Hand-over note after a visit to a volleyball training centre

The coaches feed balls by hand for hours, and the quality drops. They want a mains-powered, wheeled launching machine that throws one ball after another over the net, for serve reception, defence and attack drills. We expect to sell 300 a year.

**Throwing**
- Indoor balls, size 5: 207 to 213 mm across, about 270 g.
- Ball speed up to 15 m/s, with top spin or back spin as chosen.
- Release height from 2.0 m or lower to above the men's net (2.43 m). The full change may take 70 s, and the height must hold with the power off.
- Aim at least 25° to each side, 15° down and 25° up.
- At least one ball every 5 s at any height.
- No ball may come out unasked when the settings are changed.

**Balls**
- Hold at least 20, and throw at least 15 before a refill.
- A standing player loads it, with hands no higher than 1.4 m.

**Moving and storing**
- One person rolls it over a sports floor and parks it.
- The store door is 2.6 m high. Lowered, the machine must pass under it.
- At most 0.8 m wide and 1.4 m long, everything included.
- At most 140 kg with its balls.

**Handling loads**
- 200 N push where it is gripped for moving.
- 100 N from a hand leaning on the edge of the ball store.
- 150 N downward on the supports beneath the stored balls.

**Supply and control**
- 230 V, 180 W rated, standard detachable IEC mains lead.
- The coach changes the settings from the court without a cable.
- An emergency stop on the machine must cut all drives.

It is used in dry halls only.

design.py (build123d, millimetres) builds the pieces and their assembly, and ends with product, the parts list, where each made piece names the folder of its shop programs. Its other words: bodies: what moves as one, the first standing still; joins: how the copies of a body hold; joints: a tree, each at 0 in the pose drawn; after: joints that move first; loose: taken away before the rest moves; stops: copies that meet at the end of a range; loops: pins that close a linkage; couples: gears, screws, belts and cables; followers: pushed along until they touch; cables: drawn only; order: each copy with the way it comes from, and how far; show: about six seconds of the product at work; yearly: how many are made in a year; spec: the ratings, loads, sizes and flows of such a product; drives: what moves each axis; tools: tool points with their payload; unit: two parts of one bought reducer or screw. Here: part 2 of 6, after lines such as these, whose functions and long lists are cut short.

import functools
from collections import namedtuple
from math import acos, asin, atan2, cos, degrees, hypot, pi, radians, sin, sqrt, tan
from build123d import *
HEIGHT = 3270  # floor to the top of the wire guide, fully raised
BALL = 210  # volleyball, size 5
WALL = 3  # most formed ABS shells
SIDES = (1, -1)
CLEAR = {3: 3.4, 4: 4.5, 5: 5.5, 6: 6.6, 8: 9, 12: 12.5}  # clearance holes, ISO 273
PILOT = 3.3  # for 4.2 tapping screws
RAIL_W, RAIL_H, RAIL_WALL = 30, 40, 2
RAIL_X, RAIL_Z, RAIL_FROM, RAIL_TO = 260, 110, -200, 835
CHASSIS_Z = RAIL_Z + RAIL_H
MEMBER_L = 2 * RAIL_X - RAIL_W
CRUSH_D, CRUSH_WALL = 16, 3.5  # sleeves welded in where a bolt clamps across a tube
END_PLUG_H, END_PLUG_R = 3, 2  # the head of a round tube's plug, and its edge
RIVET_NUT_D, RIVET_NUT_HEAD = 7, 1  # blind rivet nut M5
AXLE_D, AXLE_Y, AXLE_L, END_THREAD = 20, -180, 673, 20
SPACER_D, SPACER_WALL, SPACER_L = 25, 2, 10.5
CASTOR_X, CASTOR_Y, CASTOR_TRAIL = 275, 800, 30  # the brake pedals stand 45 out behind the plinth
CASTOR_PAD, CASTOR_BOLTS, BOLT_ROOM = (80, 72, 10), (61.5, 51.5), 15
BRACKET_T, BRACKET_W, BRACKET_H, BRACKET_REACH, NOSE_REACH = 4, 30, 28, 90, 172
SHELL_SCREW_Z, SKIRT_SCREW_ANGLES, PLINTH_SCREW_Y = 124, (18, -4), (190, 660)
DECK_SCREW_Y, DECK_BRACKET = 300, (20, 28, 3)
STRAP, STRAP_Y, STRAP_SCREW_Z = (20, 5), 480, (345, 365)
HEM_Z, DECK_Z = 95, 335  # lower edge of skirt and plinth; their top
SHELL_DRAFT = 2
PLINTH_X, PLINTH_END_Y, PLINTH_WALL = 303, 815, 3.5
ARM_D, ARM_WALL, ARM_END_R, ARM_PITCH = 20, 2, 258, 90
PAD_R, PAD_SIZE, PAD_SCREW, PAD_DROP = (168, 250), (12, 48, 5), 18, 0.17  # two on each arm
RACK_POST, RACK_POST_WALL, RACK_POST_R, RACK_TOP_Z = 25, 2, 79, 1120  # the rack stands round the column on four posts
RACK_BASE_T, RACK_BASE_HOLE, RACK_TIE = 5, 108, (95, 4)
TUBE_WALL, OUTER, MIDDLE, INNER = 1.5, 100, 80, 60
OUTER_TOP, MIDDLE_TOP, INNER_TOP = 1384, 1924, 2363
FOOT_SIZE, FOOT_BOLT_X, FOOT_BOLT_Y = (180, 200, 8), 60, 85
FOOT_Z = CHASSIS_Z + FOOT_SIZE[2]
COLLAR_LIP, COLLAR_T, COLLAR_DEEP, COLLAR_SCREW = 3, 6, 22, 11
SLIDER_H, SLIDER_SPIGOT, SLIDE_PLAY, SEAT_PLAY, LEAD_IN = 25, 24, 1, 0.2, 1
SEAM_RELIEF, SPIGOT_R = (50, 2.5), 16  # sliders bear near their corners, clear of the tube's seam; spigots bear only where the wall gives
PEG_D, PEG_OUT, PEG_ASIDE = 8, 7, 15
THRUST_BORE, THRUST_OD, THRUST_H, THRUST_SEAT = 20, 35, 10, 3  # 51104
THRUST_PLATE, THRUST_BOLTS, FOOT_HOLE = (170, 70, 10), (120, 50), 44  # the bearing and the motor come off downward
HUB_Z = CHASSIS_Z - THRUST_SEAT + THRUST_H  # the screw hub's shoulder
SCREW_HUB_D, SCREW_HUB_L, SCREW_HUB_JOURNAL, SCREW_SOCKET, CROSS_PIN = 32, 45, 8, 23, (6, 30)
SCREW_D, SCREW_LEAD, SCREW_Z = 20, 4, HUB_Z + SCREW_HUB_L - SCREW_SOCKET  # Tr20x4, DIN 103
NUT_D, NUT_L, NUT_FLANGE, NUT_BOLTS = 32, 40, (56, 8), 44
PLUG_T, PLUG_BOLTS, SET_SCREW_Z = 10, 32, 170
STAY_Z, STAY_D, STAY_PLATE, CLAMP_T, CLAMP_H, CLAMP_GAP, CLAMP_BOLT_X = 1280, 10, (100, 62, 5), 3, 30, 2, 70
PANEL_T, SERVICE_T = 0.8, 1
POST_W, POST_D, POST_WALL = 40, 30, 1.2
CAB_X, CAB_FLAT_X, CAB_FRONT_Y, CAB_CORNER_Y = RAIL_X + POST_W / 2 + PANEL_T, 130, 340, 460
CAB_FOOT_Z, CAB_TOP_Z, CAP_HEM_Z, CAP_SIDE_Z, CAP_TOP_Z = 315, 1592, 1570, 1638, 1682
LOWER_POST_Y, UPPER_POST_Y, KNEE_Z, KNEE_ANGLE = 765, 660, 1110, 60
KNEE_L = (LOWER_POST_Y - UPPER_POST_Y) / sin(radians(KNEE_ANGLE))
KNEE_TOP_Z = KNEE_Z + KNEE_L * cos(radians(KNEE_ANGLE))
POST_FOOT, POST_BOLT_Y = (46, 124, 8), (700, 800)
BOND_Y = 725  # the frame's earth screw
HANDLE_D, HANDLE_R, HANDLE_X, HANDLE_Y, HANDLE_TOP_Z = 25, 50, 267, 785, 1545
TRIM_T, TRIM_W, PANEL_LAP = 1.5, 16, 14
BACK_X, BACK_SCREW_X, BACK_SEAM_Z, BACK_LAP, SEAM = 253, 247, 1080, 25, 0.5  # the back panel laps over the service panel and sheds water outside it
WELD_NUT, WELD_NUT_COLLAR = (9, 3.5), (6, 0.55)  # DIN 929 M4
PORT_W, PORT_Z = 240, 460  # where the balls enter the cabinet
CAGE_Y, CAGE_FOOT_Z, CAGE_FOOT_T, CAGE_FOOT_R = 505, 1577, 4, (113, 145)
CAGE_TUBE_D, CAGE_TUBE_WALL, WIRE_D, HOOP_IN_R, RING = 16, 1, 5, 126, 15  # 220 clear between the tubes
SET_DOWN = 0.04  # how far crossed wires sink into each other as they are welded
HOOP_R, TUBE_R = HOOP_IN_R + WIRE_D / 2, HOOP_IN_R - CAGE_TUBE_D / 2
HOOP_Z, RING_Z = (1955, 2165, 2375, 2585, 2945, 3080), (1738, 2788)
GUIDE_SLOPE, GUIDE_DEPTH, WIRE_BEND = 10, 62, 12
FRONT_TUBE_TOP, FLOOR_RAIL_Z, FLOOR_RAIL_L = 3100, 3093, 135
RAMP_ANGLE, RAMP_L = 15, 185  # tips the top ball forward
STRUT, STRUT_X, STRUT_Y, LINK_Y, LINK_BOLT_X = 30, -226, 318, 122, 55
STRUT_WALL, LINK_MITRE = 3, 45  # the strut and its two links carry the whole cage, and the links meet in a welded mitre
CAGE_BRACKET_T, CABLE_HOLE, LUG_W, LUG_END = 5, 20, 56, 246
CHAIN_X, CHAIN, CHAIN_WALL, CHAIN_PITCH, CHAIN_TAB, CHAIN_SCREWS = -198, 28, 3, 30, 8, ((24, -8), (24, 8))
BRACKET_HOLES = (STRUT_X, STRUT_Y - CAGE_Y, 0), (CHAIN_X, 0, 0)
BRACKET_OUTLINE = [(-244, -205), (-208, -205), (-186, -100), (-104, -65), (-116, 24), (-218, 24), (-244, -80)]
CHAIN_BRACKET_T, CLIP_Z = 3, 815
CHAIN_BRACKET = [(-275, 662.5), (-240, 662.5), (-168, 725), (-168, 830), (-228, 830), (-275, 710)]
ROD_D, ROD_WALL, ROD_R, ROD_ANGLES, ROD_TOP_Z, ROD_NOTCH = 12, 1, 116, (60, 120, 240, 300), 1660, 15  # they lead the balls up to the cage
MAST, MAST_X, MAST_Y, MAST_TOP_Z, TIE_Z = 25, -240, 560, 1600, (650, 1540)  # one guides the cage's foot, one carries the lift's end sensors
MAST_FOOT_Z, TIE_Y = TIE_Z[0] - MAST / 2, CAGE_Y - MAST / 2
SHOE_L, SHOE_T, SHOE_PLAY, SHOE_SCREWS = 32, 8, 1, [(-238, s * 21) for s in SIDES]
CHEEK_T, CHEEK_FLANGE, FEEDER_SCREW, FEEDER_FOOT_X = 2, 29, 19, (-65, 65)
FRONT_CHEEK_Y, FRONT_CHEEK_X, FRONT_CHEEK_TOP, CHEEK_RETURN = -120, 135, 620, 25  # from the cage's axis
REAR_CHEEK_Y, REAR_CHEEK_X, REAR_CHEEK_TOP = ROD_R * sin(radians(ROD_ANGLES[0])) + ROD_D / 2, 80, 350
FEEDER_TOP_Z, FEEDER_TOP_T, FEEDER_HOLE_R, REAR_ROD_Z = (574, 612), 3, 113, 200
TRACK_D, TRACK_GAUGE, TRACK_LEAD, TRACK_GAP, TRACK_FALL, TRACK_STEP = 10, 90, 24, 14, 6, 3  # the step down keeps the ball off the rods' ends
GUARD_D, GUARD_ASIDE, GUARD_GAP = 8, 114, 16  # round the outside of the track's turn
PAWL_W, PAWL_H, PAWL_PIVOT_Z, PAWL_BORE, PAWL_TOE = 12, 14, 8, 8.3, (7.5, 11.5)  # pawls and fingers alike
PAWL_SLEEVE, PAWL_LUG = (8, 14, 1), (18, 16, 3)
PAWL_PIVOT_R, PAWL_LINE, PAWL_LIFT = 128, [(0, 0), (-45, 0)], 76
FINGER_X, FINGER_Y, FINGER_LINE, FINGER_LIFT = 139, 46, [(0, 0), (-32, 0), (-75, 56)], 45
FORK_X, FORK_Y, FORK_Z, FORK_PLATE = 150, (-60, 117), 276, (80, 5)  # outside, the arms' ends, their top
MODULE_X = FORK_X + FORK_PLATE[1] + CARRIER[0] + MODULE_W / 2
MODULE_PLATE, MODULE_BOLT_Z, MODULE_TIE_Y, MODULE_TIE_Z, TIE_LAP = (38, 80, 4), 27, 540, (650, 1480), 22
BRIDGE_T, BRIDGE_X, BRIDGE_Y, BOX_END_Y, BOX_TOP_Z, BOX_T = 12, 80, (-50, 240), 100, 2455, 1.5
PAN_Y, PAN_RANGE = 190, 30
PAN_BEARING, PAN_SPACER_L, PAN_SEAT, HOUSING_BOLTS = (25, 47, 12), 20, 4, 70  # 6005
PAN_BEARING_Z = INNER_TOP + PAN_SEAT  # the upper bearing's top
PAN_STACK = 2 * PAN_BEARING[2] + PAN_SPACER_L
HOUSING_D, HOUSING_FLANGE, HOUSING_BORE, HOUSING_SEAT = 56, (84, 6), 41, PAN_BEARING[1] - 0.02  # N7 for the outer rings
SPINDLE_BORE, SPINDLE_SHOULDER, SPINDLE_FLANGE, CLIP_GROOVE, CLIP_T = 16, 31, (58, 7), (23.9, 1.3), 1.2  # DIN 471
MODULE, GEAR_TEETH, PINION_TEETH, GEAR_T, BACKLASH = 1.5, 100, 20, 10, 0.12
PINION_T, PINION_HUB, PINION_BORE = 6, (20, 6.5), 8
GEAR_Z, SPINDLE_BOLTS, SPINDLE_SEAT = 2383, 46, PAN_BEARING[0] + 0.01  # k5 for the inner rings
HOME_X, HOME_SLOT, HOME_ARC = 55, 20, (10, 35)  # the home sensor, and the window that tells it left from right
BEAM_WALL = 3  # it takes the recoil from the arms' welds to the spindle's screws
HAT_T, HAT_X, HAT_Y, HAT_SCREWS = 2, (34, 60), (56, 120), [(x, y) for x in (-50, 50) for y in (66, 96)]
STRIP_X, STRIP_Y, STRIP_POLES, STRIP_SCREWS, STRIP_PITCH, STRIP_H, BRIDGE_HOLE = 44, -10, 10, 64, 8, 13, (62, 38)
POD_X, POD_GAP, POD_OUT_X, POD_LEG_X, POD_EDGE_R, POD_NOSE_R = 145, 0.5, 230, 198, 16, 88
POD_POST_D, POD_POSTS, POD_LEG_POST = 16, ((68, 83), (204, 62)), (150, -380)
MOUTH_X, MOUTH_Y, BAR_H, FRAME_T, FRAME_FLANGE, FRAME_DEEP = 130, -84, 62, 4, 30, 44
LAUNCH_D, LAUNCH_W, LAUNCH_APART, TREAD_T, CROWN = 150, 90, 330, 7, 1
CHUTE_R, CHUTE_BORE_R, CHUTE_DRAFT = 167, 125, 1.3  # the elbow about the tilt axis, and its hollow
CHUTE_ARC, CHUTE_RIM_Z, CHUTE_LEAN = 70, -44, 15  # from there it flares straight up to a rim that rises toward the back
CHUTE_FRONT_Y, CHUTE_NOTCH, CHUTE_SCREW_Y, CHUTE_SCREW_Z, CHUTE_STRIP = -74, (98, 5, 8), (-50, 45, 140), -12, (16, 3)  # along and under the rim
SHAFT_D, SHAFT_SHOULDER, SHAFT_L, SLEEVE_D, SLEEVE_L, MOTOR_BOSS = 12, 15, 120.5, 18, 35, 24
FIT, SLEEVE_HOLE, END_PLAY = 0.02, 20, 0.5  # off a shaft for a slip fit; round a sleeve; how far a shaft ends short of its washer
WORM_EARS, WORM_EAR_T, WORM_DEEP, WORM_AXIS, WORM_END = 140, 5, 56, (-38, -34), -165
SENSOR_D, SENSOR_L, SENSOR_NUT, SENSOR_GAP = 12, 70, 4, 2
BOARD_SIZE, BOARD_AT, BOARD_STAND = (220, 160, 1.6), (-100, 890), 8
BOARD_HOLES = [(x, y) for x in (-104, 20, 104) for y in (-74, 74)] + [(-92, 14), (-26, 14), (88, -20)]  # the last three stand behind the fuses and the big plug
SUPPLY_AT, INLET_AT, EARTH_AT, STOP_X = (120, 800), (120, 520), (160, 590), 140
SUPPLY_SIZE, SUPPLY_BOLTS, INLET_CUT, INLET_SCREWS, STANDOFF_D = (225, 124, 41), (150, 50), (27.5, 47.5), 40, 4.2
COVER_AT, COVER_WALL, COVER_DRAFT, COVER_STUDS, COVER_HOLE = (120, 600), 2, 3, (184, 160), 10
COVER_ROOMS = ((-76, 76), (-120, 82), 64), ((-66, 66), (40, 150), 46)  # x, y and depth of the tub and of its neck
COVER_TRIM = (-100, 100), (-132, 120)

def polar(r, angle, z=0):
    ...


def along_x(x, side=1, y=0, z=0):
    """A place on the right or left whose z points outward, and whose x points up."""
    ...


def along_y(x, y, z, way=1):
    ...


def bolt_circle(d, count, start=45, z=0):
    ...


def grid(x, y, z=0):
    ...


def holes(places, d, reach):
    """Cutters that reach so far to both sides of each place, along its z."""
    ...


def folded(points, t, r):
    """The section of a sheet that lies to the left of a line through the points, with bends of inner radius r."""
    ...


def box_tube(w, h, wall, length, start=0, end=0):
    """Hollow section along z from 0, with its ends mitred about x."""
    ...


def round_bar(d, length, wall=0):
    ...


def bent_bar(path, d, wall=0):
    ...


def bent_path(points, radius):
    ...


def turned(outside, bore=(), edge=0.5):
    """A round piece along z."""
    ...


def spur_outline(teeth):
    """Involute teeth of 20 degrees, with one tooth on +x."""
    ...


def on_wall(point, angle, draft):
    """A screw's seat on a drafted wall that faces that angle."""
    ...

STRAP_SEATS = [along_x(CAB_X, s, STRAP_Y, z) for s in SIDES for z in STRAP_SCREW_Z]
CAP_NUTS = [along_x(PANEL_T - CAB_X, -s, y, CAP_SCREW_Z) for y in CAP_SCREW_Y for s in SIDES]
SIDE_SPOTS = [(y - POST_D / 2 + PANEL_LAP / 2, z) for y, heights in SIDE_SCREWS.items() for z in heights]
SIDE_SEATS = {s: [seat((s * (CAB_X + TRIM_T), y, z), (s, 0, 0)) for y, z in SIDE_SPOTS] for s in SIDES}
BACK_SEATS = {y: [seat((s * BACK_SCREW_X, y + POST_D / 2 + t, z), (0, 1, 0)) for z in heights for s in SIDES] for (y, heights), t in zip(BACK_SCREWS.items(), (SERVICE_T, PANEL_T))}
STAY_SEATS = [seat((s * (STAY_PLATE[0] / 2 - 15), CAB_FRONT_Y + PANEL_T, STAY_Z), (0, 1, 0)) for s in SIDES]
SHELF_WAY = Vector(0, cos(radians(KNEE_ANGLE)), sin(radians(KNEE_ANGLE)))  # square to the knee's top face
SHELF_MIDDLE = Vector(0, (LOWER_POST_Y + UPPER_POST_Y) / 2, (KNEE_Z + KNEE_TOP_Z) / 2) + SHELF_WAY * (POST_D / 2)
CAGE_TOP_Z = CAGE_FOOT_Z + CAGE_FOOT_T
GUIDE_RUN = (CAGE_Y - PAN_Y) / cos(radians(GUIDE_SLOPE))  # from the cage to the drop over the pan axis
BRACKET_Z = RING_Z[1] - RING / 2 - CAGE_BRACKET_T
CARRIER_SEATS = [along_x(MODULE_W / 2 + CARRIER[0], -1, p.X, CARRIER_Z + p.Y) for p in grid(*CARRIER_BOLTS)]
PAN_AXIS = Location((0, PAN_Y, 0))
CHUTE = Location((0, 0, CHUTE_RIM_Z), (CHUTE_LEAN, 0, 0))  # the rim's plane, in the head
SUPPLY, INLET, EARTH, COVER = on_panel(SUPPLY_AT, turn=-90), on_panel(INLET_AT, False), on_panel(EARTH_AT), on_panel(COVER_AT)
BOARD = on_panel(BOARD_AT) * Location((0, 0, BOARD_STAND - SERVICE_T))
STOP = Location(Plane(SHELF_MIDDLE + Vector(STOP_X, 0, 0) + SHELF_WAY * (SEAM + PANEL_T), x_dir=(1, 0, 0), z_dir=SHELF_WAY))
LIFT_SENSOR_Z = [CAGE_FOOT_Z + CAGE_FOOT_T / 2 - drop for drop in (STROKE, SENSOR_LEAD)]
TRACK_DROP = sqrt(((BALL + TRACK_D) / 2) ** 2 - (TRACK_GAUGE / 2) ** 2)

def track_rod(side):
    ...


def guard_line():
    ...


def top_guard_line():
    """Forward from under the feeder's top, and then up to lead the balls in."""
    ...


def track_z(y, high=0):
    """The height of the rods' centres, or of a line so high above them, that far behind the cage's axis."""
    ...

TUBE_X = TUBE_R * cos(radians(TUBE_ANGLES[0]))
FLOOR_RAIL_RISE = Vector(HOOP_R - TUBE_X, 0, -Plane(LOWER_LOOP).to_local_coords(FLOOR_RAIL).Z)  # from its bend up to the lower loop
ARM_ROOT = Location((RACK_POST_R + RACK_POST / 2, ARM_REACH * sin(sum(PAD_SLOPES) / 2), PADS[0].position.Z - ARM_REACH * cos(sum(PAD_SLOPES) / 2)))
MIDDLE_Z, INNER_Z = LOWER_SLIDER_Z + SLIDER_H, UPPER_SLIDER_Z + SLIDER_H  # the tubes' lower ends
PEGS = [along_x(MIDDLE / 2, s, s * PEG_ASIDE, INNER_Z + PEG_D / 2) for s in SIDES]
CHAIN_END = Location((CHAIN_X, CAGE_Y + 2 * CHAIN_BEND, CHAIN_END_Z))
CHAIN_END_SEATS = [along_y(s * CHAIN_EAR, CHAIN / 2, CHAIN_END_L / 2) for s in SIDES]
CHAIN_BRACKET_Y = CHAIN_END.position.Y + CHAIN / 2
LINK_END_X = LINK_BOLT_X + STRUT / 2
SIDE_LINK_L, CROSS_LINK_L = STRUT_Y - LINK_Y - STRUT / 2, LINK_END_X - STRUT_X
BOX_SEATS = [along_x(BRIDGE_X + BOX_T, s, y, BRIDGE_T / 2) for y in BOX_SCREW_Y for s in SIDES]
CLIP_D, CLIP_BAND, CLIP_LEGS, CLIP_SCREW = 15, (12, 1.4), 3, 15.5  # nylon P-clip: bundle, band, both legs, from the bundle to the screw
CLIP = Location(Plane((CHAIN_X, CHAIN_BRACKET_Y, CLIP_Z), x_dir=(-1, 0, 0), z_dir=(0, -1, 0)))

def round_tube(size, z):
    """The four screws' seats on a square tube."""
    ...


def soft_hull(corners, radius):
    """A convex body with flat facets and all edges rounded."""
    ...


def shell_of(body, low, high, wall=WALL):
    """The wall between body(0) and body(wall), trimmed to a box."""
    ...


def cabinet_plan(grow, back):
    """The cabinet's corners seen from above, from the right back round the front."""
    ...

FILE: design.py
def pod_post(face_x):
    with BuildPart() as post:
        add(round_bar(POD_POST_D, face_x - WALL - POD_X))
        add(holes([(0, 0, 0)], PILOT, 16), mode=Mode.SUBTRACT)
    return post.part


def chute_x(z, inset):
    """Half the chute's width between its straight side walls."""
    return MOUTH_X - FRAME_T - 0.04 - inset + z * tan(radians(CHUTE_DRAFT))


CHUTE_SEATS = {s: [along_x(MOUTH_X, s, y, CHUTE_SCREW_Z) for y in CHUTE_SCREW_Y] for s in SIDES}  # on the cheeks' outer faces
CHUTE_STRIP_X = chute_x(CHUTE_SCREW_Z - CHUTE_STRIP[0] / 2, WALL)


@functools.cache
def chute_body(inset):
    """An elbow round the upper wheel that opens into a funnel; drawn about its rim."""
    r = CHUTE_BORE_R + WALL - inset
    with BuildPart() as elbow:
        with BuildSketch(Plane.XZ, mode=Mode.PRIVATE) as section:
            with BuildLine():
                ThreePointArc((r, -CHUTE_R), (0, -CHUTE_R - r), (-r, -CHUTE_R))
                Polyline((r, -CHUTE_R), (r, 0), (-r, 0), (-r, -CHUTE_R))
            make_face()
        revolve(section.sketch, Axis.X, CHUTE_ARC)
        extrude(section.sketch, CHUTE_R, dir=(0, -1, 0))
        extrude(section.sketch.rotate(Axis.X, CHUTE_ARC), 2 * CHUTE_R, dir=Vector(0, 1, 0).rotate(Axis.X, CHUTE_ARC))
    with BuildPart() as body:
        add(elbow.part.moved(CHUTE.inverse()))
        with BuildSketch(Plane.XZ):
            Polygon(*[(s * chute_x(z, inset), z) for s, z in ((1, -400), (1, 10), (-1, 10), (-1, -400))], align=None)
        extrude(amount=400, both=True, mode=Mode.INTERSECT)
    return body.part


def make_chute():
    with BuildPart() as chute:
        add(shell_of(chute_body, (-200, CHUTE_FRONT_Y, -400), (200, 400, 0)))
        with BuildSketch(Plane.XY.offset(-LAUNCH_APART)):  # the lower wheel reaches up through the floor
            with Locations((0, CHUTE_NOTCH[1])):
                RectangleRounded(CHUTE_NOTCH[0], 200, CHUTE_NOTCH[2], align=(Align.CENTER, Align.MAX))
        extrude(amount=CHUTE_R, mode=Mode.SUBTRACT)
        add(holes(CHUTE_SEATS[1] + CHUTE_SEATS[-1], CLEAR[5], 10), mode=Mode.SUBTRACT)
    return chute.part


def make_chute_strip():  # clamps the chute's wall to a cheek
    width, t = CHUTE_STRIP
    with BuildPart() as strip:
        with BuildSketch(Plane.YZ), Locations((CHUTE_SCREW_Y[1], CHUTE_SCREW_Z)):
            SlotCenterToCenter(CHUTE_SCREW_Y[-1] - CHUTE_SCREW_Y[0], width)
            with GridLocations(CHUTE_SCREW_Y[1] - CHUTE_SCREW_Y[0], 0, len(CHUTE_SCREW_Y), 1):
                Circle(5 / 2, mode=Mode.SUBTRACT)
        extrude(amount=t)
    return strip.part


# ---------------------------------------------------------------- chassis

def make_rail():
    with BuildPart() as rail:
        add(box_tube(RAIL_W, RAIL_H, RAIL_WALL, RAIL_TO - RAIL_FROM))
        add(holes([along_y(0, 0, y - RAIL_FROM) for y in POST_BOLT_Y], CRUSH_D, RAIL_H), mode=Mode.SUBTRACT)
    return rail.part


def make_column_member():
    with BuildPart() as member:
        add(box_tube(RAIL_H, RAIL_W, RAIL_WALL, MEMBER_L))
        add(holes([along_x(0, z=MEMBER_L / 2 + s * FOOT_BOLT_X) for s in SIDES], CRUSH_D, RAIL_H), mode=Mode.SUBTRACT)
    return member.part


def make_feeder_member():
    with BuildPart() as member:
        add(box_tube(RAIL_H, RAIL_W, RAIL_WALL, MEMBER_L))
        add(holes([along_x(RAIL_H / 2, z=MEMBER_L / 2 + x) for x in FEEDER_FOOT_X], RIVET_NUT_D, 5), mode=Mode.SUBTRACT)
    return member.part


def make_crush_sleeve():
    return round_bar(CRUSH_D, RAIL_H, CRUSH_WALL)


def make_axle():
    with BuildPart() as axle:
        add(round_bar(AXLE_D, AXLE_L))
        add(holes([(0, 0, 0), (0, 0, AXLE_L)], 8, END_THREAD), mode=Mode.SUBTRACT)
    return axle.part


def make_wheel_spacer():
    return round_bar(SPACER_D, SPACER_L, SPACER_WALL)


def make_castor_pad():
    with BuildPart() as pad:
        with BuildSketch():
            RectangleRounded(*CASTOR_PAD[:2], 6)
            with Locations(*grid(*CASTOR_BOLTS)):
                Circle(8 / 2, mode=Mode.SUBTRACT)
            with Locations((0, RAIL_X - CASTOR_X)):  # for the head of the post's rear bolt
                Circle(BOLT_ROOM / 2, mode=Mode.SUBTRACT)
        extrude(amount=CASTOR_PAD[2])
    return pad.part


def make_deck_bracket():
    """Stands on a rail's inner face and carries the plinth's deck; drawn about its screw."""
    width, reach, t = DECK_BRACKET
    with BuildPart() as bracket:
        with BuildSketch(Plane.XZ):
            add(folded([(-RAIL_W / 2, RAIL_Z + RAIL_H / 2 + PLINTH_WALL - DECK_Z), (-RAIL_W / 2, -t), (reach - RAIL_W / 2, -t)], t, t))
        extrude(amount=width / 2, both=True)
        add(holes([(0, 0, 0)], 4, 2 * t), mode=Mode.SUBTRACT)
    return bracket.part


def make_panel_strap():
    """Stands on a rail's outer face and holds the front panel's foot."""
    low, high = RAIL_Z + RAIL_H / 2, STRAP_SCREW_Z[-1] + STRAP[0] / 2
    with BuildPart() as strap:
        with BuildSketch(Plane.YZ):
            with Locations((0, (low + high) / 2)):
                RectangleRounded(STRAP[0], high - low, 3)
            with Locations(*[(0, z) for z in STRAP_SCREW_Z]):
                Circle(4 / 2, mode=Mode.SUBTRACT)
        extrude(amount=STRAP[1])
    return strap.part


def shell_bracket(reach):
    """Drawn about its screw; the short leg leans with the shell's draft."""
    low, lean = RAIL_Z - BRACKET_T - SHELL_SCREW_Z, tan(radians(SHELL_DRAFT))
    with BuildPart() as bracket:
        with BuildSketch(Plane.XZ):
            add(folded([(-reach, low), (-low * lean, low), (-(BRACKET_H + low) * lean, BRACKET_H + low)], BRACKET_T, BRACKET_T))
        extrude(amount=BRACKET_W / 2, both=True)
        add(holes([on_wall((WALL, 0, 0), 0, SHELL_DRAFT)], 4, 8), mode=Mode.SUBTRACT)
    return bracket.part


def make_shell_bracket():
    return shell_bracket(BRACKET_REACH)


def make_nose_bracket():
    return shell_bracket(NOSE_REACH)


# ---------------------------------------------------------------- column

def make_column_foot():
    with BuildPart() as foot:
        with BuildSketch():
            RectangleRounded(*FOOT_SIZE[:2], 8)
            Circle(FOOT_HOLE / 2, mode=Mode.SUBTRACT)
            for spots, d in (((2 * FOOT_BOLT_X, 2 * FOOT_BOLT_Y), 8), (THRUST_BOLTS, 6)):
                with Locations(*grid(*spots)):
                    Circle(d / 2, mode=Mode.SUBTRACT)
        extrude(amount=FOOT_SIZE[2])
    return foot.part


def make_thrust_plate():
    with BuildPart() as plate:
        with BuildSketch():
            RectangleRounded(*THRUST_PLATE[:2], 8)
            Circle((MOTOR_BOSS + SEAT_PLAY) / 2, mode=Mode.SUBTRACT)
            with Locations(*grid(*THRUST_BOLTS)):
                Circle(CLEAR[6] / 2, mode=Mode.SUBTRACT)
            with GridLocations(WORM_EARS, 0, 2, 1):
                Circle(5 / 2, mode=Mode.SUBTRACT)
        extrude(amount=-THRUST_PLATE[2])
        add(holes([(0, 0, 0)], THRUST_OD + SEAT_PLAY, THRUST_SEAT), mode=Mode.SUBTRACT)  # bearing 51104
        chamfer(plate.faces().sort_by(Axis.Z)[-1].inner_wires().sort_by(SortBy.LENGTH)[-1].edges(), LEAD_IN / 2)
    return plate.part


SCREW_HUB = ([(THRUST_BORE - FIT, -SCREW_HUB_JOURNAL, 0), (SCREW_HUB_D, 0, SCREW_HUB_L)],
             [(SHAFT_D, -SCREW_HUB_JOURNAL, SCREW_Z - HUB_Z), (SCREW_D + 2 * FIT, SCREW_Z - HUB_Z, SCREW_HUB_L)])
PIN_HOLE = along_y(0, 0, SCREW_SOCKET / 2)  # from the screw's foot


def make_screw_hub():  # couples the motor to the lead screw, and stands on the thrust bearing
    with BuildPart() as hub:
        add(turned(*SCREW_HUB))
        add(holes([along_x(SCREW_HUB_D / 2, z=SET_SCREW_Z - HUB_Z)], 6, SCREW_HUB_D / 2), mode=Mode.SUBTRACT)
        add(holes([Location((0, 0, SCREW_Z - HUB_Z)) * PIN_HOLE], CROSS_PIN[0], SCREW_HUB_D), mode=Mode.SUBTRACT)
    return hub.part


def column_tube(size, length, screws):
    with BuildPart() as tube:
        add(box_tube(size, size, TUBE_WALL, length))
        add(holes([p for z in screws for p in round_tube(size, z)], CLEAR[3], 4), mode=Mode.SUBTRACT)
    return tube.part


def make_outer_tube():
    length = OUTER_TOP - FOOT_Z
    with BuildPart() as tube:
        add(column_tube(OUTER, length, [length - COLLAR_SCREW]))
        add(holes([along_x(OUTER / 2, z=SET_SCREW_Z - FOOT_Z)], 10, 4), mode=Mode.SUBTRACT)  # to reach the lift screw's set screw
    return tube.part


def make_middle_tube():
    with BuildPart() as tube:
        add(column_tube(MIDDLE, MIDDLE_TOP - MIDDLE_Z, [COLLAR_SCREW, MIDDLE_TOP - MIDDLE_Z - COLLAR_SCREW]))
        add(holes([Location((0, 0, -MIDDLE_Z)) * p for p in PEGS], PEG_D, 4), mode=Mode.SUBTRACT)
    return tube.part


def make_stop_peg():  # plug-welded flush
    return round_bar(PEG_D, TUBE_WALL + PEG_OUT)


def make_inner_tube():
    return column_tube(INNER, INNER_TOP - INNER_Z, [COLLAR_SCREW])


def bore_of(tube, play, corner=2 * TUBE_WALL):
    """A square that fits inside that tube."""
    with BuildSketch() as square:
        RectangleRounded(tube - 2 * TUBE_WALL - play, tube - 2 * TUBE_WALL - play, corner)
    return square.sketch


def slider_outline(tube):
    chord, deep = SEAM_RELIEF
    r = (chord ** 2 / 4 + deep ** 2) / (2 * deep)
    with BuildSketch() as outline:
        add(bore_of(tube, SLIDE_PLAY))
        with PolarLocations((tube - SLIDE_PLAY) / 2 - TUBE_WALL - deep + r, 4):
            Circle(r, mode=Mode.SUBTRACT)
    return outline.sketch


def collar_lip(tube):
    with BuildSketch() as square:
        RectangleRounded(tube + 2 * COLLAR_LIP, tube + 2 * COLLAR_LIP, 2 * TUBE_WALL + COLLAR_LIP)
    return square.sketch


def collar_bore(tube):
    with BuildSketch() as square:
        RectangleRounded(tube + SLIDE_PLAY, tube + SLIDE_PLAY, 2 * TUBE_WALL)
    return square.sketch


def collar(tube, inner):
    """Sits in a tube's mouth, and guides and wipes the next one."""
    with BuildPart() as part:
        extrude(collar_lip(tube), COLLAR_T)
        extrude(bore_of(tube, SEAT_PLAY, SPIGOT_R), -COLLAR_DEEP)
        extrude(collar_bore(inner), 2 * COLLAR_DEEP, both=True, mode=Mode.SUBTRACT)
        chamfer(part.edges().group_by(Axis.Z)[0], LEAD_IN)
        add(holes(round_tube(tube, -COLLAR_SCREW), 3, 12), mode=Mode.SUBTRACT)
    return part.part


def make_outer_collar():
    return collar(OUTER, MIDDLE)


def make_middle_collar():
    return collar(MIDDLE, INNER)


def slider(outer, tube, bore):
    """Closes a tube's lower end, and runs in the tube round it"""
    with BuildPart() as part:
        extrude(slider_outline(outer), SLIDER_H)
        chamfer(part.edges().filter_by(Axis.Z, reverse=True), LEAD_IN)
        extrude(bore_of(tube, SEAT_PLAY, SPIGOT_R), SLIDER_H + SLIDER_SPIGOT)
        add(holes([(0, 0, 0)], bore, SLIDER_H + SLIDER_SPIGOT), mode=Mode.SUBTRACT)
        chamfer(part.edges().group_by(Axis.Z)[-1], LEAD_IN)
        add(holes(round_tube(tube, SLIDER_H + COLLAR_SCREW), 3, 15), mode=Mode.SUBTRACT)
    return part.part


SLIDER_BORES = NUT_FLANGE[0] + 2, NUT_D + SEAT_PLAY


def make_lower_slider():
    return slider(OUTER, MIDDLE, SLIDER_BORES[0])


def make_upper_slider():  # stands on the nut's flange
    with BuildPart() as part:
        add(slider(MIDDLE, INNER, SLIDER_BORES[1]))
        add(holes(bolt_circle(NUT_BOLTS, 4), 6, 16), mode=Mode.SUBTRACT)
    return part.part


def make_top_plug():
    with BuildPart() as plug:
        extrude(bore_of(INNER, SEAT_PLAY), PLUG_T)
        add(holes(grid(PLUG_BOLTS, PLUG_BOLTS), 8, PLUG_T), mode=Mode.SUBTRACT)
    return plug.part


def make_rack_base():
    with BuildPart() as base:
        with BuildSketch():
            RectangleRounded(*FOOT_SIZE[:2], 8)
            RectangleRounded(RACK_BASE_HOLE, RACK_BASE_HOLE, 4, mode=Mode.SUBTRACT)  # clear of the outer tube's weld
            with Locations(*grid(2 * FOOT_BOLT_X, 2 * FOOT_BOLT_Y)):
                Circle(CLEAR[8] / 2, mode=Mode.SUBTRACT)
        extrude(amount=RACK_BASE_T)
    return base.part


def make_rack_post():
    return box_tube(RACK_POST, RACK_POST, RACK_POST_WALL, RACK_TOP_Z - FOOT_Z - RACK_BASE_T)


def make_rack_tie():  # joins the posts' tops, and lies loosely round the outer tube
    with BuildPart() as tie:
        with BuildSketch():
            Circle(RACK_TIE[0])
            RectangleRounded(OUTER + SLIDE_PLAY, OUTER + SLIDE_PLAY, 2 * TUBE_WALL, mode=Mode.SUBTRACT)
        extrude(amount=RACK_TIE[1])
    return tie.part


def make_rack_arm():
    return round_bar(ARM_D, ARM_END_R - ARM_ROOT.position.X, ARM_WALL)


def make_rack_pad():
    with BuildPart() as pad:
        with BuildSketch():
            SlotOverall(PAD_SIZE[1], PAD_SIZE[0], rotation=90)
            with GridLocations(0, 2 * PAD_SCREW, 1, 2):
                Circle(5 / 2, mode=Mode.SUBTRACT)
        extrude(amount=-PAD_SIZE[2])
    return pad.part


def make_clamp_half():
    ear, side = CLAMP_BOLT_X + 12, OUTER / 2
    with BuildPart() as half:
        with BuildSketch():
            add(folded([(-ear, CLAMP_GAP / 2), (-side, CLAMP_GAP / 2), (-side, side), (side, side), (side, CLAMP_GAP / 2), (ear, CLAMP_GAP / 2)], CLAMP_T, CLAMP_T))
        extrude(amount=CLAMP_H / 2, both=True)
        add(holes([along_y(s * CLAMP_BOLT_X, 0, 0) for s in SIDES], CLEAR[6], 6), mode=Mode.SUBTRACT)
    return half.part


def make_stay_rod():
    return round_bar(STAY_D, CAB_FRONT_Y - STAY_PLATE[2] - OUTER / 2 - CLAMP_T)


def make_stay_plate():
    with BuildPart() as plate:
        with BuildSketch():
            RectangleRounded(*STAY_PLATE[:2], 3)
            with Locations(*[(p.position.X, 0) for p in STAY_SEATS]):
                Circle(5 / 2, mode=Mode.SUBTRACT)
        extrude(amount=STAY_PLATE[2])
    return plate.part


# ---------------------------------------------------------------- cabinet

def post_line(aside, low, high):
    """(y, z) up the cranked post, so far behind its middle."""
    rise = aside * tan(radians(KNEE_ANGLE / 2))
    return [(LOWER_POST_Y + aside, low), (LOWER_POST_Y + aside, KNEE_Z + rise), (UPPER_POST_Y + aside, KNEE_TOP_Z + rise), (UPPER_POST_Y + aside, high)]


def make_front_panel():
    with BuildPart() as panel:
        with BuildSketch(Plane.XY.offset(CAB_FOOT_Z)):
            add(folded(cabinet_plan(0, LOWER_POST_Y + POST_D)[::-1], PANEL_T, 2 * PANEL_T))
        extrude(amount=CAB_TOP_Z - CAB_FOOT_Z)
        with BuildSketch(Plane.YZ):
            Polygon(*post_line(PANEL_LAP - POST_D / 2, 0, HEIGHT), (0, HEIGHT), (0, 0), align=None)
        extrude(amount=2 * CAB_X, both=True, mode=Mode.INTERSECT)
        with BuildSketch(Plane.XZ.offset(-CAB_FRONT_Y)):
            with Locations((0, PORT_Z)):
                Circle(PORT_W / 2)
                Rectangle(PORT_W, PORT_Z, align=(Align.CENTER, Align.MAX))
        extrude(amount=5, both=True, mode=Mode.SUBTRACT)
        add(holes(SIDE_SEATS[1] + SIDE_SEATS[-1] + STRAP_SEATS, CLEAR[4], 5), mode=Mode.SUBTRACT)
        add(holes(STAY_SEATS, CLEAR[5], 5), mode=Mode.SUBTRACT)
        add(holes(CAP_NUTS, WELD_NUT_COLLAR[0] + SEAT_PLAY, 5), mode=Mode.SUBTRACT)
    return panel.part


def make_edge_trim():
    front = (PANEL_LAP - POST_D - TRIM_W) / 2
    with BuildPart() as trim:
        with BuildSketch(Plane.YZ):
            Polygon(*post_line(front + TRIM_W, DECK_Z + 1, CAP_HEM_Z - 1), *post_line(front, DECK_Z + 1, CAP_HEM_Z - 1)[::-1], align=None)
            with Locations(*SIDE_SPOTS):
                Circle(CLEAR[4] / 2, mode=Mode.SUBTRACT)
        extrude(amount=TRIM_T)
    return trim.part


def post(side, y, foot, length, start, end):
    """An upright length of a post, with the pilot holes for the panels."""
    seats = [p for p in SIDE_SEATS[side] + BACK_SEATS[y] if p.position.X * side > 0 and abs(p.position.Y - y) < POST_D]
    with BuildPart() as tube:
        add(box_tube(POST_W, POST_D, POST_WALL, length, start, end))
        add(holes([Location((-side * RAIL_X, -y, -foot)) * p for p in seats], PILOT, 5), mode=Mode.SUBTRACT)
    return tube.part


def make_right_lower_post(side=1):
    return post(side, LOWER_POST_Y, FOOT_Z, KNEE_Z - FOOT_Z, 0, KNEE_ANGLE / 2)


def make_left_lower_post():
    return make_right_lower_post(-1)


def make_right_upper_post(side=1):
    return post(side, UPPER_POST_Y, KNEE_TOP_Z, CAB_TOP_Z - KNEE_TOP_Z, KNEE_ANGLE / 2, 0)


def make_left_upper_post():
    return make_right_upper_post(-1)


def make_post_knee():
    return box_tube(POST_W, POST_D, POST_WALL, KNEE_L, -KNEE_ANGLE / 2, -KNEE_ANGLE / 2)


def make_post_foot():
    with BuildPart() as foot:
        with BuildSketch():
            RectangleRounded(*POST_FOOT[:2], 5)
            with GridLocations(0, POST_BOLT_Y[1] - POST_BOLT_Y[0], 1, 2):
                Circle(8 / 2, mode=Mode.SUBTRACT)
            with Locations((0, BOND_Y - sum(POST_BOLT_Y) / 2)):
                Circle(4 / 2, mode=Mode.SUBTRACT)
        extrude(amount=POST_FOOT[2])
    return foot.part


def handle_path():
    low = SHELF_MIDDLE + SHELF_WAY * ((HANDLE_Y - SHELF_MIDDLE.Y) / SHELF_WAY.Y)
    return bent_path([(0, UPPER_POST_Y + POST_D / 2, HANDLE_TOP_Z), (0, HANDLE_Y, HANDLE_TOP_Z), low, SHELF_MIDDLE], HANDLE_R)


def make_handle():
    return bent_bar(handle_path(), HANDLE_D, POST_WALL)


def make_back_panel():
    line = post_line(POST_D / 2, BACK_SEAM_Z - BACK_LAP, CAB_TOP_Z)
    line[1:3] = [(y, z + SEAM / SHELF_WAY.Z) for y, z in line[1:3]]
    line[:2] = [(y + SERVICE_T, z - SERVICE_T / tan(radians(KNEE_ANGLE)) * k) for k, (y, z) in enumerate(line[:2])]
    with BuildPart() as panel:
        with BuildSketch(Plane.YZ):
            add(folded(line[::-1], PANEL_T, PANEL_T))
        extrude(amount=BACK_X, both=True)
        add(holes(BACK_SEATS[UPPER_POST_Y], CLEAR[4], 5), mode=Mode.SUBTRACT)
        add(holes([STOP], 22.3, 5), mode=Mode.SUBTRACT)  # IEC 60947-5-1, 22 mm
    return panel.part


def make_service_panel():
    with BuildPart() as panel:
        with BuildSketch(Plane.XZ.offset(-LOWER_POST_Y - POST_D / 2)):
            with Locations((0, DECK_Z + 1)):
                Rectangle(2 * BACK_X, BACK_SEAM_Z - DECK_Z - 1, align=(Align.CENTER, Align.MIN))
            with Locations(INLET_AT):
                RectangleRounded(*INLET_CUT, 2, mode=Mode.SUBTRACT)
        extrude(amount=-SERVICE_T)
        add(holes(BACK_SEATS[LOWER_POST_Y] + [SUPPLY * Location(p) for p in grid(*SUPPLY_BOLTS)], CLEAR[4], 5), mode=Mode.SUBTRACT)
        add(holes([INLET * Location((s * INLET_SCREWS / 2, 0)) for s in SIDES], CLEAR[3], 5), mode=Mode.SUBTRACT)
        add(holes([BOARD * Location(p) for p in BOARD_HOLES], STANDOFF_D, 2 * BOARD_STAND), mode=Mode.SUBTRACT)
        add(holes([EARTH] + [COVER * Location(p) for p in grid(*COVER_STUDS)], 4, 5), mode=Mode.SUBTRACT)
    return panel.part


@functools.cache
def cover_body(inset):
    """A tub over the inlet and the earth stud, and a neck that takes the supply's terminal end."""
    edge, lean = 6, tan(radians(COVER_DRAFT))
    with BuildPart() as body:
        for (left, right), (low, high), deep in COVER_ROOMS:
            add(soft_hull([(x + s * (k * deep * lean - edge), y + t * (k * deep * lean - edge), z) for k, z in ((0, deep - edge), (1, -edge))
                           for s, x in zip((-1, 1), (left, right)) for t, y in zip((-1, 1), (low, high))], edge - inset))
        split(bisect_by=Plane.XY, keep=Keep.TOP)
    return body.part


def cover_hole(point, angle):
    """The place on the tub's left or lower wall where a lead passes."""
    (left, _), (low, _), deep = COVER_ROOMS[0]
    out = (deep - point[2]) * tan(radians(COVER_DRAFT))
    return on_wall((left - out, point[1], point[2]) if angle == 180 else (point[0], low - out, point[2]), angle, COVER_DRAFT)


COVER_HOLES = [cover_hole((0, 58, 46), 180), cover_hole((62, 0, 30), 270)]  # the 24 V leads, and the frame's earth


def make_mains_cover():  # all that carries 230 V is under it
    (left, right), (low, high) = COVER_TRIM
    with BuildPart() as cover:
        with Locations((left, low)):
            Box(right - left, high - low, COVER_WALL, align=(Align.MIN, Align.MIN, Align.MIN))
        add(cover_body(0))
        add(cover_body(COVER_WALL), mode=Mode.SUBTRACT)
        split(bisect_by=Plane.XZ.offset(-high), keep=Keep.TOP)
        add(holes(grid(*COVER_STUDS), CLEAR[4], 5) + holes(COVER_HOLES, COVER_HOLE, 4), mode=Mode.SUBTRACT)
    return cover.part


def make_main_board():
    with BuildPart() as board:
        with BuildSketch():
            Rectangle(*BOARD_SIZE[:2])
            with Locations(*BOARD_HOLES):
                Circle(3.2 / 2, mode=Mode.SUBTRACT)
        extrude(amount=BOARD_SIZE[2])
    return board.part


# ---------------------------------------------------------------- feeder

def feeder_cheek(side, y, half, top):
    """An upright sheet on a flange that points away from the ball."""
    foot = CHASSIS_Z + RIVET_NUT_HEAD
    with BuildPart() as cheek:
        with BuildSketch(Plane.YZ):
            add(folded([(y + side * CHEEK_FLANGE, foot), (y, foot), (y, top)][::-side], CHEEK_T, CHEEK_T))
        extrude(amount=half, both=True)
        add(holes([(x, y + side * FEEDER_SCREW, foot) for x in FEEDER_FOOT_X], CLEAR[5], 5), mode=Mode.SUBTRACT)
    return cheek.part


def make_front_cheek():
    """The balls roll in through it; track and guards lie in notches of the opening's edge."""
    y, x, low = FRONT_CHEEK_Y - CHEEK_T, FRONT_CHEEK_X, CHASSIS_Z + 15
    with BuildPart() as cheek:
        add(feeder_cheek(-1, FRONT_CHEEK_Y, x - 15, low))
        with BuildSketch(Plane.XY.offset(low)):
            add(folded([(-x, y + CHEEK_RETURN), (-x, y), (x, y), (x, y + CHEEK_RETURN)], CHEEK_T, CHEEK_T))
        extrude(amount=FRONT_CHEEK_TOP - low)
        with BuildSketch(Plane.XZ.offset(-y)):
            middle = y + CHEEK_T / 2
            with Locations((0, track_z(middle, TRACK_DROP))):
                Circle((BALL + TRACK_D) / 2)
                RectangleRounded(2 * GUARD_ASIDE, 40, 2)
                with Locations((GUARD_ASIDE, 0)):
                    Circle((GUARD_D + SEAT_PLAY) / 2)
            with Locations(*[(s * TRACK_GAUGE / 2, track_z(middle)) for s in SIDES]):
                Circle((TRACK_D + SEAT_PLAY) / 2)
            with Locations((0, FEEDER_TOP_Z[0] - GUARD_D / 2)):
                Circle((GUARD_D + SEAT_PLAY) / 2)
                Rectangle(GUARD_D + SEAT_PLAY, 2 * GUARD_D, align=(Align.CENTER, Align.MAX))
            with Locations((0, 250)):
                RectangleRounded(210, 130, 15)
        extrude(amount=2 * CHEEK_T, both=True, mode=Mode.SUBTRACT)
    return cheek.part

def make_rear_cheek():
    with BuildPart() as cheek:
        add(feeder_cheek(1, REAR_CHEEK_Y, REAR_CHEEK_X, REAR_CHEEK_TOP))
        add(holes([along_y(s * TRACK_GAUGE / 2, REAR_CHEEK_Y, track_z(REAR_CHEEK_Y + CHEEK_T / 2)) for s in SIDES], TRACK_D + SEAT_PLAY, 5), mode=Mode.SUBTRACT)
        add(holes([along_y(0, REAR_CHEEK_Y, FORK_Z - MAST / 2)], CLEAR[SENSOR_D], 5), mode=Mode.SUBTRACT)
    return cheek.part


def make_feeder_top():
    """Two of these hold the front rods, above the entry."""
    rods = [polar(ROD_R, a) for a in ROD_ANGLES[2:]]
    with BuildPart() as top:
        with BuildSketch():
            with Locations((0, FRONT_CHEEK_Y)):
                Rectangle(2 * (FRONT_CHEEK_X - 3 * CHEEK_T), rods[0].Y - FRONT_CHEEK_Y, align=(Align.CENTER, Align.MIN))
            Circle(FEEDER_HOLE_R, mode=Mode.SUBTRACT)
            with Locations(*rods):
                Circle(ROD_D / 2, mode=Mode.SUBTRACT)
        extrude(amount=FEEDER_TOP_T)
    return top.part


def make_guide_rod():
    return round_bar(ROD_D, ROD_TOP_Z - END_PLUG_H - FEEDER_TOP_Z[0], ROD_WALL)


def make_rear_rod():
    return round_bar(ROD_D, ROD_TOP_Z - END_PLUG_H - REAR_ROD_Z, ROD_WALL)


def make_guide_mast():
    return box_tube(MAST, MAST, POST_WALL, MAST_TOP_Z - MAST_FOOT_Z)


def make_sensor_mast():
    with BuildPart() as mast:
        add(make_guide_mast())
        add(holes([along_y(0, 0, z - MAST_FOOT_Z) for z in LIFT_SENSOR_Z], CLEAR[SENSOR_D], MAST), mode=Mode.SUBTRACT)
    return mast.part


def make_lower_tie():  # both masts hang on the left post by these
    return box_tube(MAST, MAST, POST_WALL, LOWER_POST_Y - POST_D / 2 - TIE_Y)


def make_upper_tie():
    return box_tube(MAST, MAST, POST_WALL, UPPER_POST_Y - POST_D / 2 - TIE_Y)


def make_chain_bracket():
    with BuildPart() as bracket:
        with BuildSketch(Plane.XZ.offset(-CHAIN_BRACKET_Y)) as outline:
            Polygon(*CHAIN_BRACKET, align=None)
            fillet([v for v in outline.vertices() if v.Y > CHAIN_BRACKET[0][1] + 1], 6)
        extrude(amount=-CHAIN_BRACKET_T)
        add(holes([CHAIN_END * p for p in CHAIN_END_SEATS], CLEAR[4], 5), mode=Mode.SUBTRACT)
        add(holes([CLIP * Location((CLIP_SCREW, 0, 0))], 4, 5), mode=Mode.SUBTRACT)
    return bracket.part


def make_outer_track():
    return bent_bar(track_rod(1), TRACK_D)


def make_inner_track():
    return bent_bar(track_rod(-1), TRACK_D)


def make_track_guard():
    return bent_bar(guard_line(), GUARD_D)


def make_top_guard():
    return bent_bar(top_guard_line(), GUARD_D)


def make_lower_module_tie():  # the belt module hangs on the right post by these
    return box_tube(MAST, MAST, POST_WALL, LOWER_POST_Y - POST_D / 2 + TIE_LAP - MODULE_TIE_Y)


def make_upper_module_tie():
    return box_tube(MAST, MAST, POST_WALL, UPPER_POST_Y - POST_D / 2 + TIE_LAP - MODULE_TIE_Y)


def make_module_plate():
    with BuildPart() as plate:
        with BuildSketch(Plane.YZ):
            RectangleRounded(*MODULE_PLATE[:2], 4)
            with GridLocations(0, 2 * MODULE_BOLT_Z, 1, 2):
                Circle(CLEAR[6] / 2, mode=Mode.SUBTRACT)
        extrude(amount=MODULE_PLATE[2])
    return plate.part


def make_fork_arm():
    return box_tube(MAST, MAST, POST_WALL, FORK_Y[1] - FORK_Y[0])


def make_fork_bar():
    return box_tube(MAST, MAST, POST_WALL, 2 * FORK_X)


def make_fork_plate():
    width, t = FORK_PLATE
    with BuildPart() as plate:
        with BuildSketch(Plane.YZ.offset(FORK_X - MODULE_X)), Locations((0, FORK_Z)):
            RectangleRounded(width, width, 4, align=(Align.CENTER, Align.MAX))
        extrude(amount=t)
        add(holes(CARRIER_SEATS, CLEAR[5], 2 * t), mode=Mode.SUBTRACT)
    return plate.part


SLEEVE = [(SLEEVE_D, 0, SLEEVE_L)], [(SHAFT_D + 0.1, 0, SLEEVE_L)]


def make_shaft_sleeve():
    return turned(*SLEEVE)


def flap(line, lift):
    """Falls by its weight onto its toe, and a ball that passes lifts it as far as its heel; the hub runs clear of the plate."""
    r, (near, far) = PAWL_H / 2, PAWL_TOE
    with BuildPart() as part:
        with BuildSketch(Plane.XZ):
            Circle(r)
            with Locations(Vector(r, 1.5 - PAWL_PIVOT_Z).rotate(Axis.Z, lift)):
                Circle(1.5)
            make_hull()
            for a, b in zip(line, line[1:]):
                SlotCenterPoint((Vector(a) + Vector(b)) / 2, b, PAWL_H)
            with Locations((-near, 0)):
                Rectangle(far - near, PAWL_PIVOT_Z, align=(Align.MAX, Align.MAX))
            Circle(PAWL_BORE / 2, mode=Mode.SUBTRACT)
        extrude(amount=PAWL_W / 2, both=True)
    return part.part


def make_pawl():
    return flap(PAWL_LINE, PAWL_LIFT)


def make_feeder_finger():  # on the way down it gives way to the next ball
    return flap(FINGER_LINE, FINGER_LIFT)


def make_pawl_sleeve():  # the screw clamps it between the lugs, and the pawl turns on it
    return round_bar(*PAWL_SLEEVE)


def make_pawl_lug():
    with BuildPart() as lug:
        with BuildSketch(Plane.XZ) as outline:
            with Locations((0, -PAWL_PIVOT_Z)):
                Rectangle(*PAWL_LUG[:2], align=(Align.CENTER, Align.MIN))
            fillet(outline.vertices().group_by(Axis.Y)[-1], 5)
            Circle(5.2 / 2, mode=Mode.SUBTRACT)
        extrude(amount=PAWL_LUG[2] / 2, both=True)
    return lug.part


# ---------------------------------------------------------------- cage and top guide

def make_cage_foot():
    with BuildPart() as foot:
        with BuildSketch():
            Circle(CAGE_FOOT_R[1])
            RectangleRounded(LUG_END, LUG_W, 2, align=(Align.MAX, Align.CENTER))
            with Locations((MAST_X, 0)):  # clear round the guide mast
                RectangleRounded(MAST + 4, MAST + 4, 2, mode=Mode.SUBTRACT)
            Circle(CAGE_FOOT_R[0], mode=Mode.SUBTRACT)
            with Locations((CHAIN_X, 0)):
                RectangleRounded(CHAIN + 4, CHAIN + 4, 2, mode=Mode.SUBTRACT)
            with Locations(*[polar(ROD_R, a) for a in ROD_ANGLES]):  # open notches, in which the rods are free
                Circle(ROD_NOTCH / 2, mode=Mode.SUBTRACT)
            with Locations(*SHOE_SCREWS):
                Circle(4 / 2, mode=Mode.SUBTRACT)
        extrude(amount=CAGE_FOOT_T)
    return foot.part


def make_guide_shoe():  # the cage's overhang presses it on the guide mast with about 25 N
    with BuildPart() as shoe:
        with BuildSketch():
            with Locations((-LUG_END, 0)):
                RectangleRounded(SHOE_L, LUG_W, 2, align=(Align.MIN, Align.CENTER))
            with Locations((MAST_X, 0)):
                RectangleRounded(MAST + SHOE_PLAY, MAST + SHOE_PLAY, 2, mode=Mode.SUBTRACT)
            with Locations(*SHOE_SCREWS):
                Circle(CLEAR[4] / 2, mode=Mode.SUBTRACT)
        extrude(amount=SHOE_T)
    return shoe.part


def make_cage_lug():
    return make_pawl_lug()


def make_front_tube():
    return round_bar(CAGE_TUBE_D, FRONT_TUBE_TOP - END_PLUG_H - CAGE_TOP_Z, CAGE_TUBE_WALL)


def make_rear_tube():
    return round_bar(CAGE_TUBE_D, HEIGHT - END_PLUG_H - CAGE_TOP_Z, CAGE_TUBE_WALL)


def make_cage_wire():
    return round_bar(WIRE_D, HOOP_Z[-1] + WIRE_D - CAGE_TOP_Z)


def make_hoop():
    with BuildPart() as hoop:
        Torus(HOOP_R - SET_DOWN, WIRE_D / 2)
    return hoop.part


def make_cage_ring():
    with BuildPart() as ring:
        with BuildSketch(Plane.XZ), Locations((HOOP_IN_R + RING / 2, 0)):
            RectangleRounded(RING, RING, 2 * CAGE_TUBE_WALL)
            RectangleRounded(RING - 2 * CAGE_TUBE_WALL, RING - 2 * CAGE_TUBE_WALL, CAGE_TUBE_WALL, mode=Mode.SUBTRACT)
        revolve(axis=Axis.Z)
    return ring.part


def guide_path():
    with BuildLine() as line:
        Line((HOOP_R, -GUIDE_RUN / 2), (HOOP_R, 0))
        CenterArc((0, 0), HOOP_R, 0, 180)
        Line((-HOOP_R, 0), (-HOOP_R, -GUIDE_RUN / 2))
    return line.wire()


def make_guide_half():
    """Two of these make one loop of the top guide."""
    return bent_bar(guide_path(), WIRE_D)


def make_picket():
    return round_bar(WIRE_D, GUIDE_DEPTH + WIRE_D)


def floor_rail_path():
    return bent_path([(0, 0, 0), (0, -FLOOR_RAIL_L, 0), (FLOOR_RAIL_RISE.length - WIRE_D / 2, -FLOOR_RAIL_L, 0)], WIRE_BEND)


def make_floor_rail():
    return bent_bar(floor_rail_path(), WIRE_D)


def make_ramp_wire():
    return round_bar(WIRE_D, RAMP_L)


def make_deflector():  # backs the ramp wire
    return round_bar(WIRE_D, 2 * TUBE_X - CAGE_TUBE_D)


def make_cage_bracket():
    with BuildPart() as bracket:
        with BuildSketch() as outline:
            Polygon(*BRACKET_OUTLINE, align=None)
            Circle(HOOP_IN_R + 1, mode=Mode.SUBTRACT)
            fillet(outline.vertices(), 3)
            with Locations(*BRACKET_HOLES):
                Circle(CABLE_HOLE / 2, mode=Mode.SUBTRACT)
            with Locations((CHAIN_X, 0)), Locations(*CHAIN_SCREWS):
                Circle(CLEAR[4] / 2, mode=Mode.SUBTRACT)
        extrude(amount=CAGE_BRACKET_T)
    return bracket.part


def make_strut():
    return box_tube(STRUT, STRUT, STRUT_WALL, BRACKET_Z - INNER_TOP + STRUT)


def make_side_link():
    return box_tube(STRUT, STRUT, STRUT_WALL, SIDE_LINK_L, start=LINK_MITRE)


def make_cross_link():
    with BuildPart() as link:
        add(box_tube(STRUT, STRUT, STRUT_WALL, CROSS_LINK_L, end=-LINK_MITRE))
        add(holes([along_x(0, z=LINK_END_X + s * LINK_BOLT_X) for s in SIDES], CRUSH_D, STRUT), mode=Mode.SUBTRACT)
    return link.part


def make_link_sleeve():
    return round_bar(CRUSH_D, STRUT, CRUSH_WALL)


# ---------------------------------------------------------------- pan unit

def make_bridge():
    with BuildPart() as bridge:
        with BuildSketch() as outline:
            with Locations((0, BRIDGE_Y[0])):
                Rectangle(2 * BRIDGE_X, BRIDGE_Y[1] - BRIDGE_Y[0], align=(Align.CENTER, Align.MIN))
            fillet(outline.vertices().group_by(Axis.Y)[-1], 30)
            fillet(outline.vertices().group_by(Axis.Y)[0], 4)
            with Locations(*[(s * BRIDGE_HOLE[0], BRIDGE_HOLE[1]) for s in SIDES]):
                Circle(CABLE_HOLE / 2, mode=Mode.SUBTRACT)
        extrude(amount=BRIDGE_T)
        for places, d in ((grid(PLUG_BOLTS, PLUG_BOLTS), CLEAR[8]), ([(s * LINK_BOLT_X, LINK_Y, 0) for s in SIDES], 8), (HAT_SCREWS, 4), ([PAN_AXIS], HOUSING_BORE),
                          ([PAN_AXIS * Location(p) for p in bolt_circle(HOUSING_BOLTS, 4)], 6), ([(HOME_X, PAN_Y)], CLEAR[SENSOR_D]),
                          ([(s * STRIP_X, STRIP_Y + t * STRIP_SCREWS / 2) for s in SIDES for t in SIDES], 2.5)):
            add(holes(places, d, BRIDGE_T), mode=Mode.SUBTRACT)
        add(holes([PAN_AXIS], PAN_BEARING[1], PAN_SEAT), mode=Mode.SUBTRACT)  # bearing 6005
        add(holes(BOX_SEATS, 4, 12), mode=Mode.SUBTRACT)
    return bridge.part


def make_pan_box():
    """Folded down from its top, and open at the back."""
    height, front, relief = BOX_TOP_Z - INNER_TOP, BRIDGE_Y[0] - SEAM, 2 * BOX_T
    with BuildPart() as box:
        with BuildSketch(Plane.XZ.offset(-front - BOX_T)):
            add(folded([(-BRIDGE_X, 0), (-BRIDGE_X, height - BOX_T), (BRIDGE_X, height - BOX_T), (BRIDGE_X, 0)], BOX_T, BOX_T))
        extrude(amount=front + BOX_T - BOX_END_Y)
        with BuildSketch(Plane.YZ):
            add(folded([(front, 0), (front, height - BOX_T), (front + 2 * relief, height - BOX_T)], BOX_T, BOX_T))
        extrude(amount=BRIDGE_X - BOX_T, both=True)
        with BuildSketch(Plane.XZ.offset(-front)):  # the front is as wide as the box, below its bend
            Rectangle(2 * (BRIDGE_X + BOX_T), height - 2 * relief, align=(Align.CENTER, Align.MIN))
        extrude(amount=BOX_T)
        with BuildSketch(Plane.YZ):  # and the sides reach forward to it
            with Locations((front + SEAM, 0)):
                Rectangle(relief, height - 2 * relief, align=(Align.MIN, Align.MIN))
        sides = extrude(amount=BOX_T, mode=Mode.PRIVATE)
        add([sides.moved(Location((x, 0, 0))) for x in (BRIDGE_X, -BRIDGE_X - BOX_T)])
        add(holes(BOX_SEATS, CLEAR[4], 4), mode=Mode.SUBTRACT)
    return box.part


HOUSING_L = PAN_STACK - PAN_SEAT
HOUSING = ([(HOUSING_D, -HOUSING_L, -HOUSING_FLANGE[1]), (HOUSING_FLANGE[0], -HOUSING_FLANGE[1], 0)],
           [(HOUSING_SEAT, -HOUSING_L, PAN_BEARING[2] - HOUSING_L), (HOUSING_BORE, PAN_BEARING[2] - HOUSING_L, PAN_SEAT - PAN_BEARING[2]), (HOUSING_SEAT, PAN_SEAT - PAN_BEARING[2], 0)])


def make_pan_housing():
    with BuildPart() as housing:
        add(turned(*HOUSING))
        add(holes(bolt_circle(HOUSING_BOLTS, 4), CLEAR[6], HOUSING_FLANGE[1]), mode=Mode.SUBTRACT)
    return housing.part


SPINDLE_FOOT, SPINDLE_FACE = -PAN_STACK - 5, GEAR_Z - PAN_BEARING_Z
SPINDLE = ([(PAN_BEARING[0] - FIT, SPINDLE_FOOT, -PAN_STACK - CLIP_GROOVE[1]), (CLIP_GROOVE[0], -PAN_STACK - CLIP_GROOVE[1], -PAN_STACK), (SPINDLE_SEAT, -PAN_STACK, 0),
            (SPINDLE_SHOULDER, 0, SPINDLE_FACE - SPINDLE_FLANGE[1]), (SPINDLE_FLANGE[0], SPINDLE_FACE - SPINDLE_FLANGE[1], SPINDLE_FACE),
            (PAN_BEARING[0] - FIT, SPINDLE_FACE, SPINDLE_FACE + GEAR_T + BEAM_WALL)], [(SPINDLE_BORE, SPINDLE_FOOT, SPINDLE_FACE + GEAR_T + BEAM_WALL)])


def make_pan_spindle():  # hollow, for the head's cables
    with BuildPart() as spindle:
        add(turned(*SPINDLE))
        add(holes(bolt_circle(SPINDLE_BOLTS, 4, z=SPINDLE_FACE), 6, SPINDLE_FLANGE[1]), mode=Mode.SUBTRACT)
    return spindle.part


BEARING_SPACER = [(SPINDLE_SHOULDER, 0, PAN_SPACER_L)], [(PAN_BEARING[0] + SEAT_PLAY, 0, PAN_SPACER_L)]


def make_bearing_spacer():
    return turned(*BEARING_SPACER)


GEAR_BLANK = [(MODULE * (GEAR_TEETH + 2), 0, GEAR_T)], [(PAN_BEARING[0], 0, GEAR_T)]
PINION_BLANK = [(MODULE * (PINION_TEETH + 2), 0, PINION_T), (PINION_HUB[0], PINION_T, PINION_T + PINION_HUB[1])], [(PINION_BORE, 0, PINION_T + PINION_HUB[1])]
PINION_SCREW_Z = PINION_T + PINION_HUB[1] / 2


def home_window():
    with BuildSketch() as window:
        with BuildLine(mode=Mode.PRIVATE) as middle:
            CenterArc((0, 0), HOME_X, *HOME_ARC)
        SlotArc(middle.wire(), HOME_SLOT)
    return window.sketch


def make_pan_gear():
    with BuildPart() as gear:
        extrude(spur_outline(GEAR_TEETH), GEAR_T, dir=(0, 0, 1))
        Hole(PAN_BEARING[0] / 2)
        add(holes(bolt_circle(SPINDLE_BOLTS, 4), CLEAR[6], GEAR_T), mode=Mode.SUBTRACT)
        extrude(home_window(), GEAR_T, dir=(0, 0, 1), mode=Mode.SUBTRACT)
    return gear.part


def make_pan_pinion():
    with BuildPart() as pinion:
        add(turned(*PINION_BLANK, edge=0.3))
        with BuildSketch():
            Circle(MODULE * PINION_TEETH)
            add(spur_outline(PINION_TEETH), rotation=180 / PINION_TEETH, mode=Mode.SUBTRACT)
        extrude(amount=PINION_T, mode=Mode.SUBTRACT)
        add(holes([along_y(0, PINION_HUB[0] / 2, PINION_SCREW_Z)], 4, PINION_HUB[0] / 2), mode=Mode.SUBTRACT)
    return pinion.part
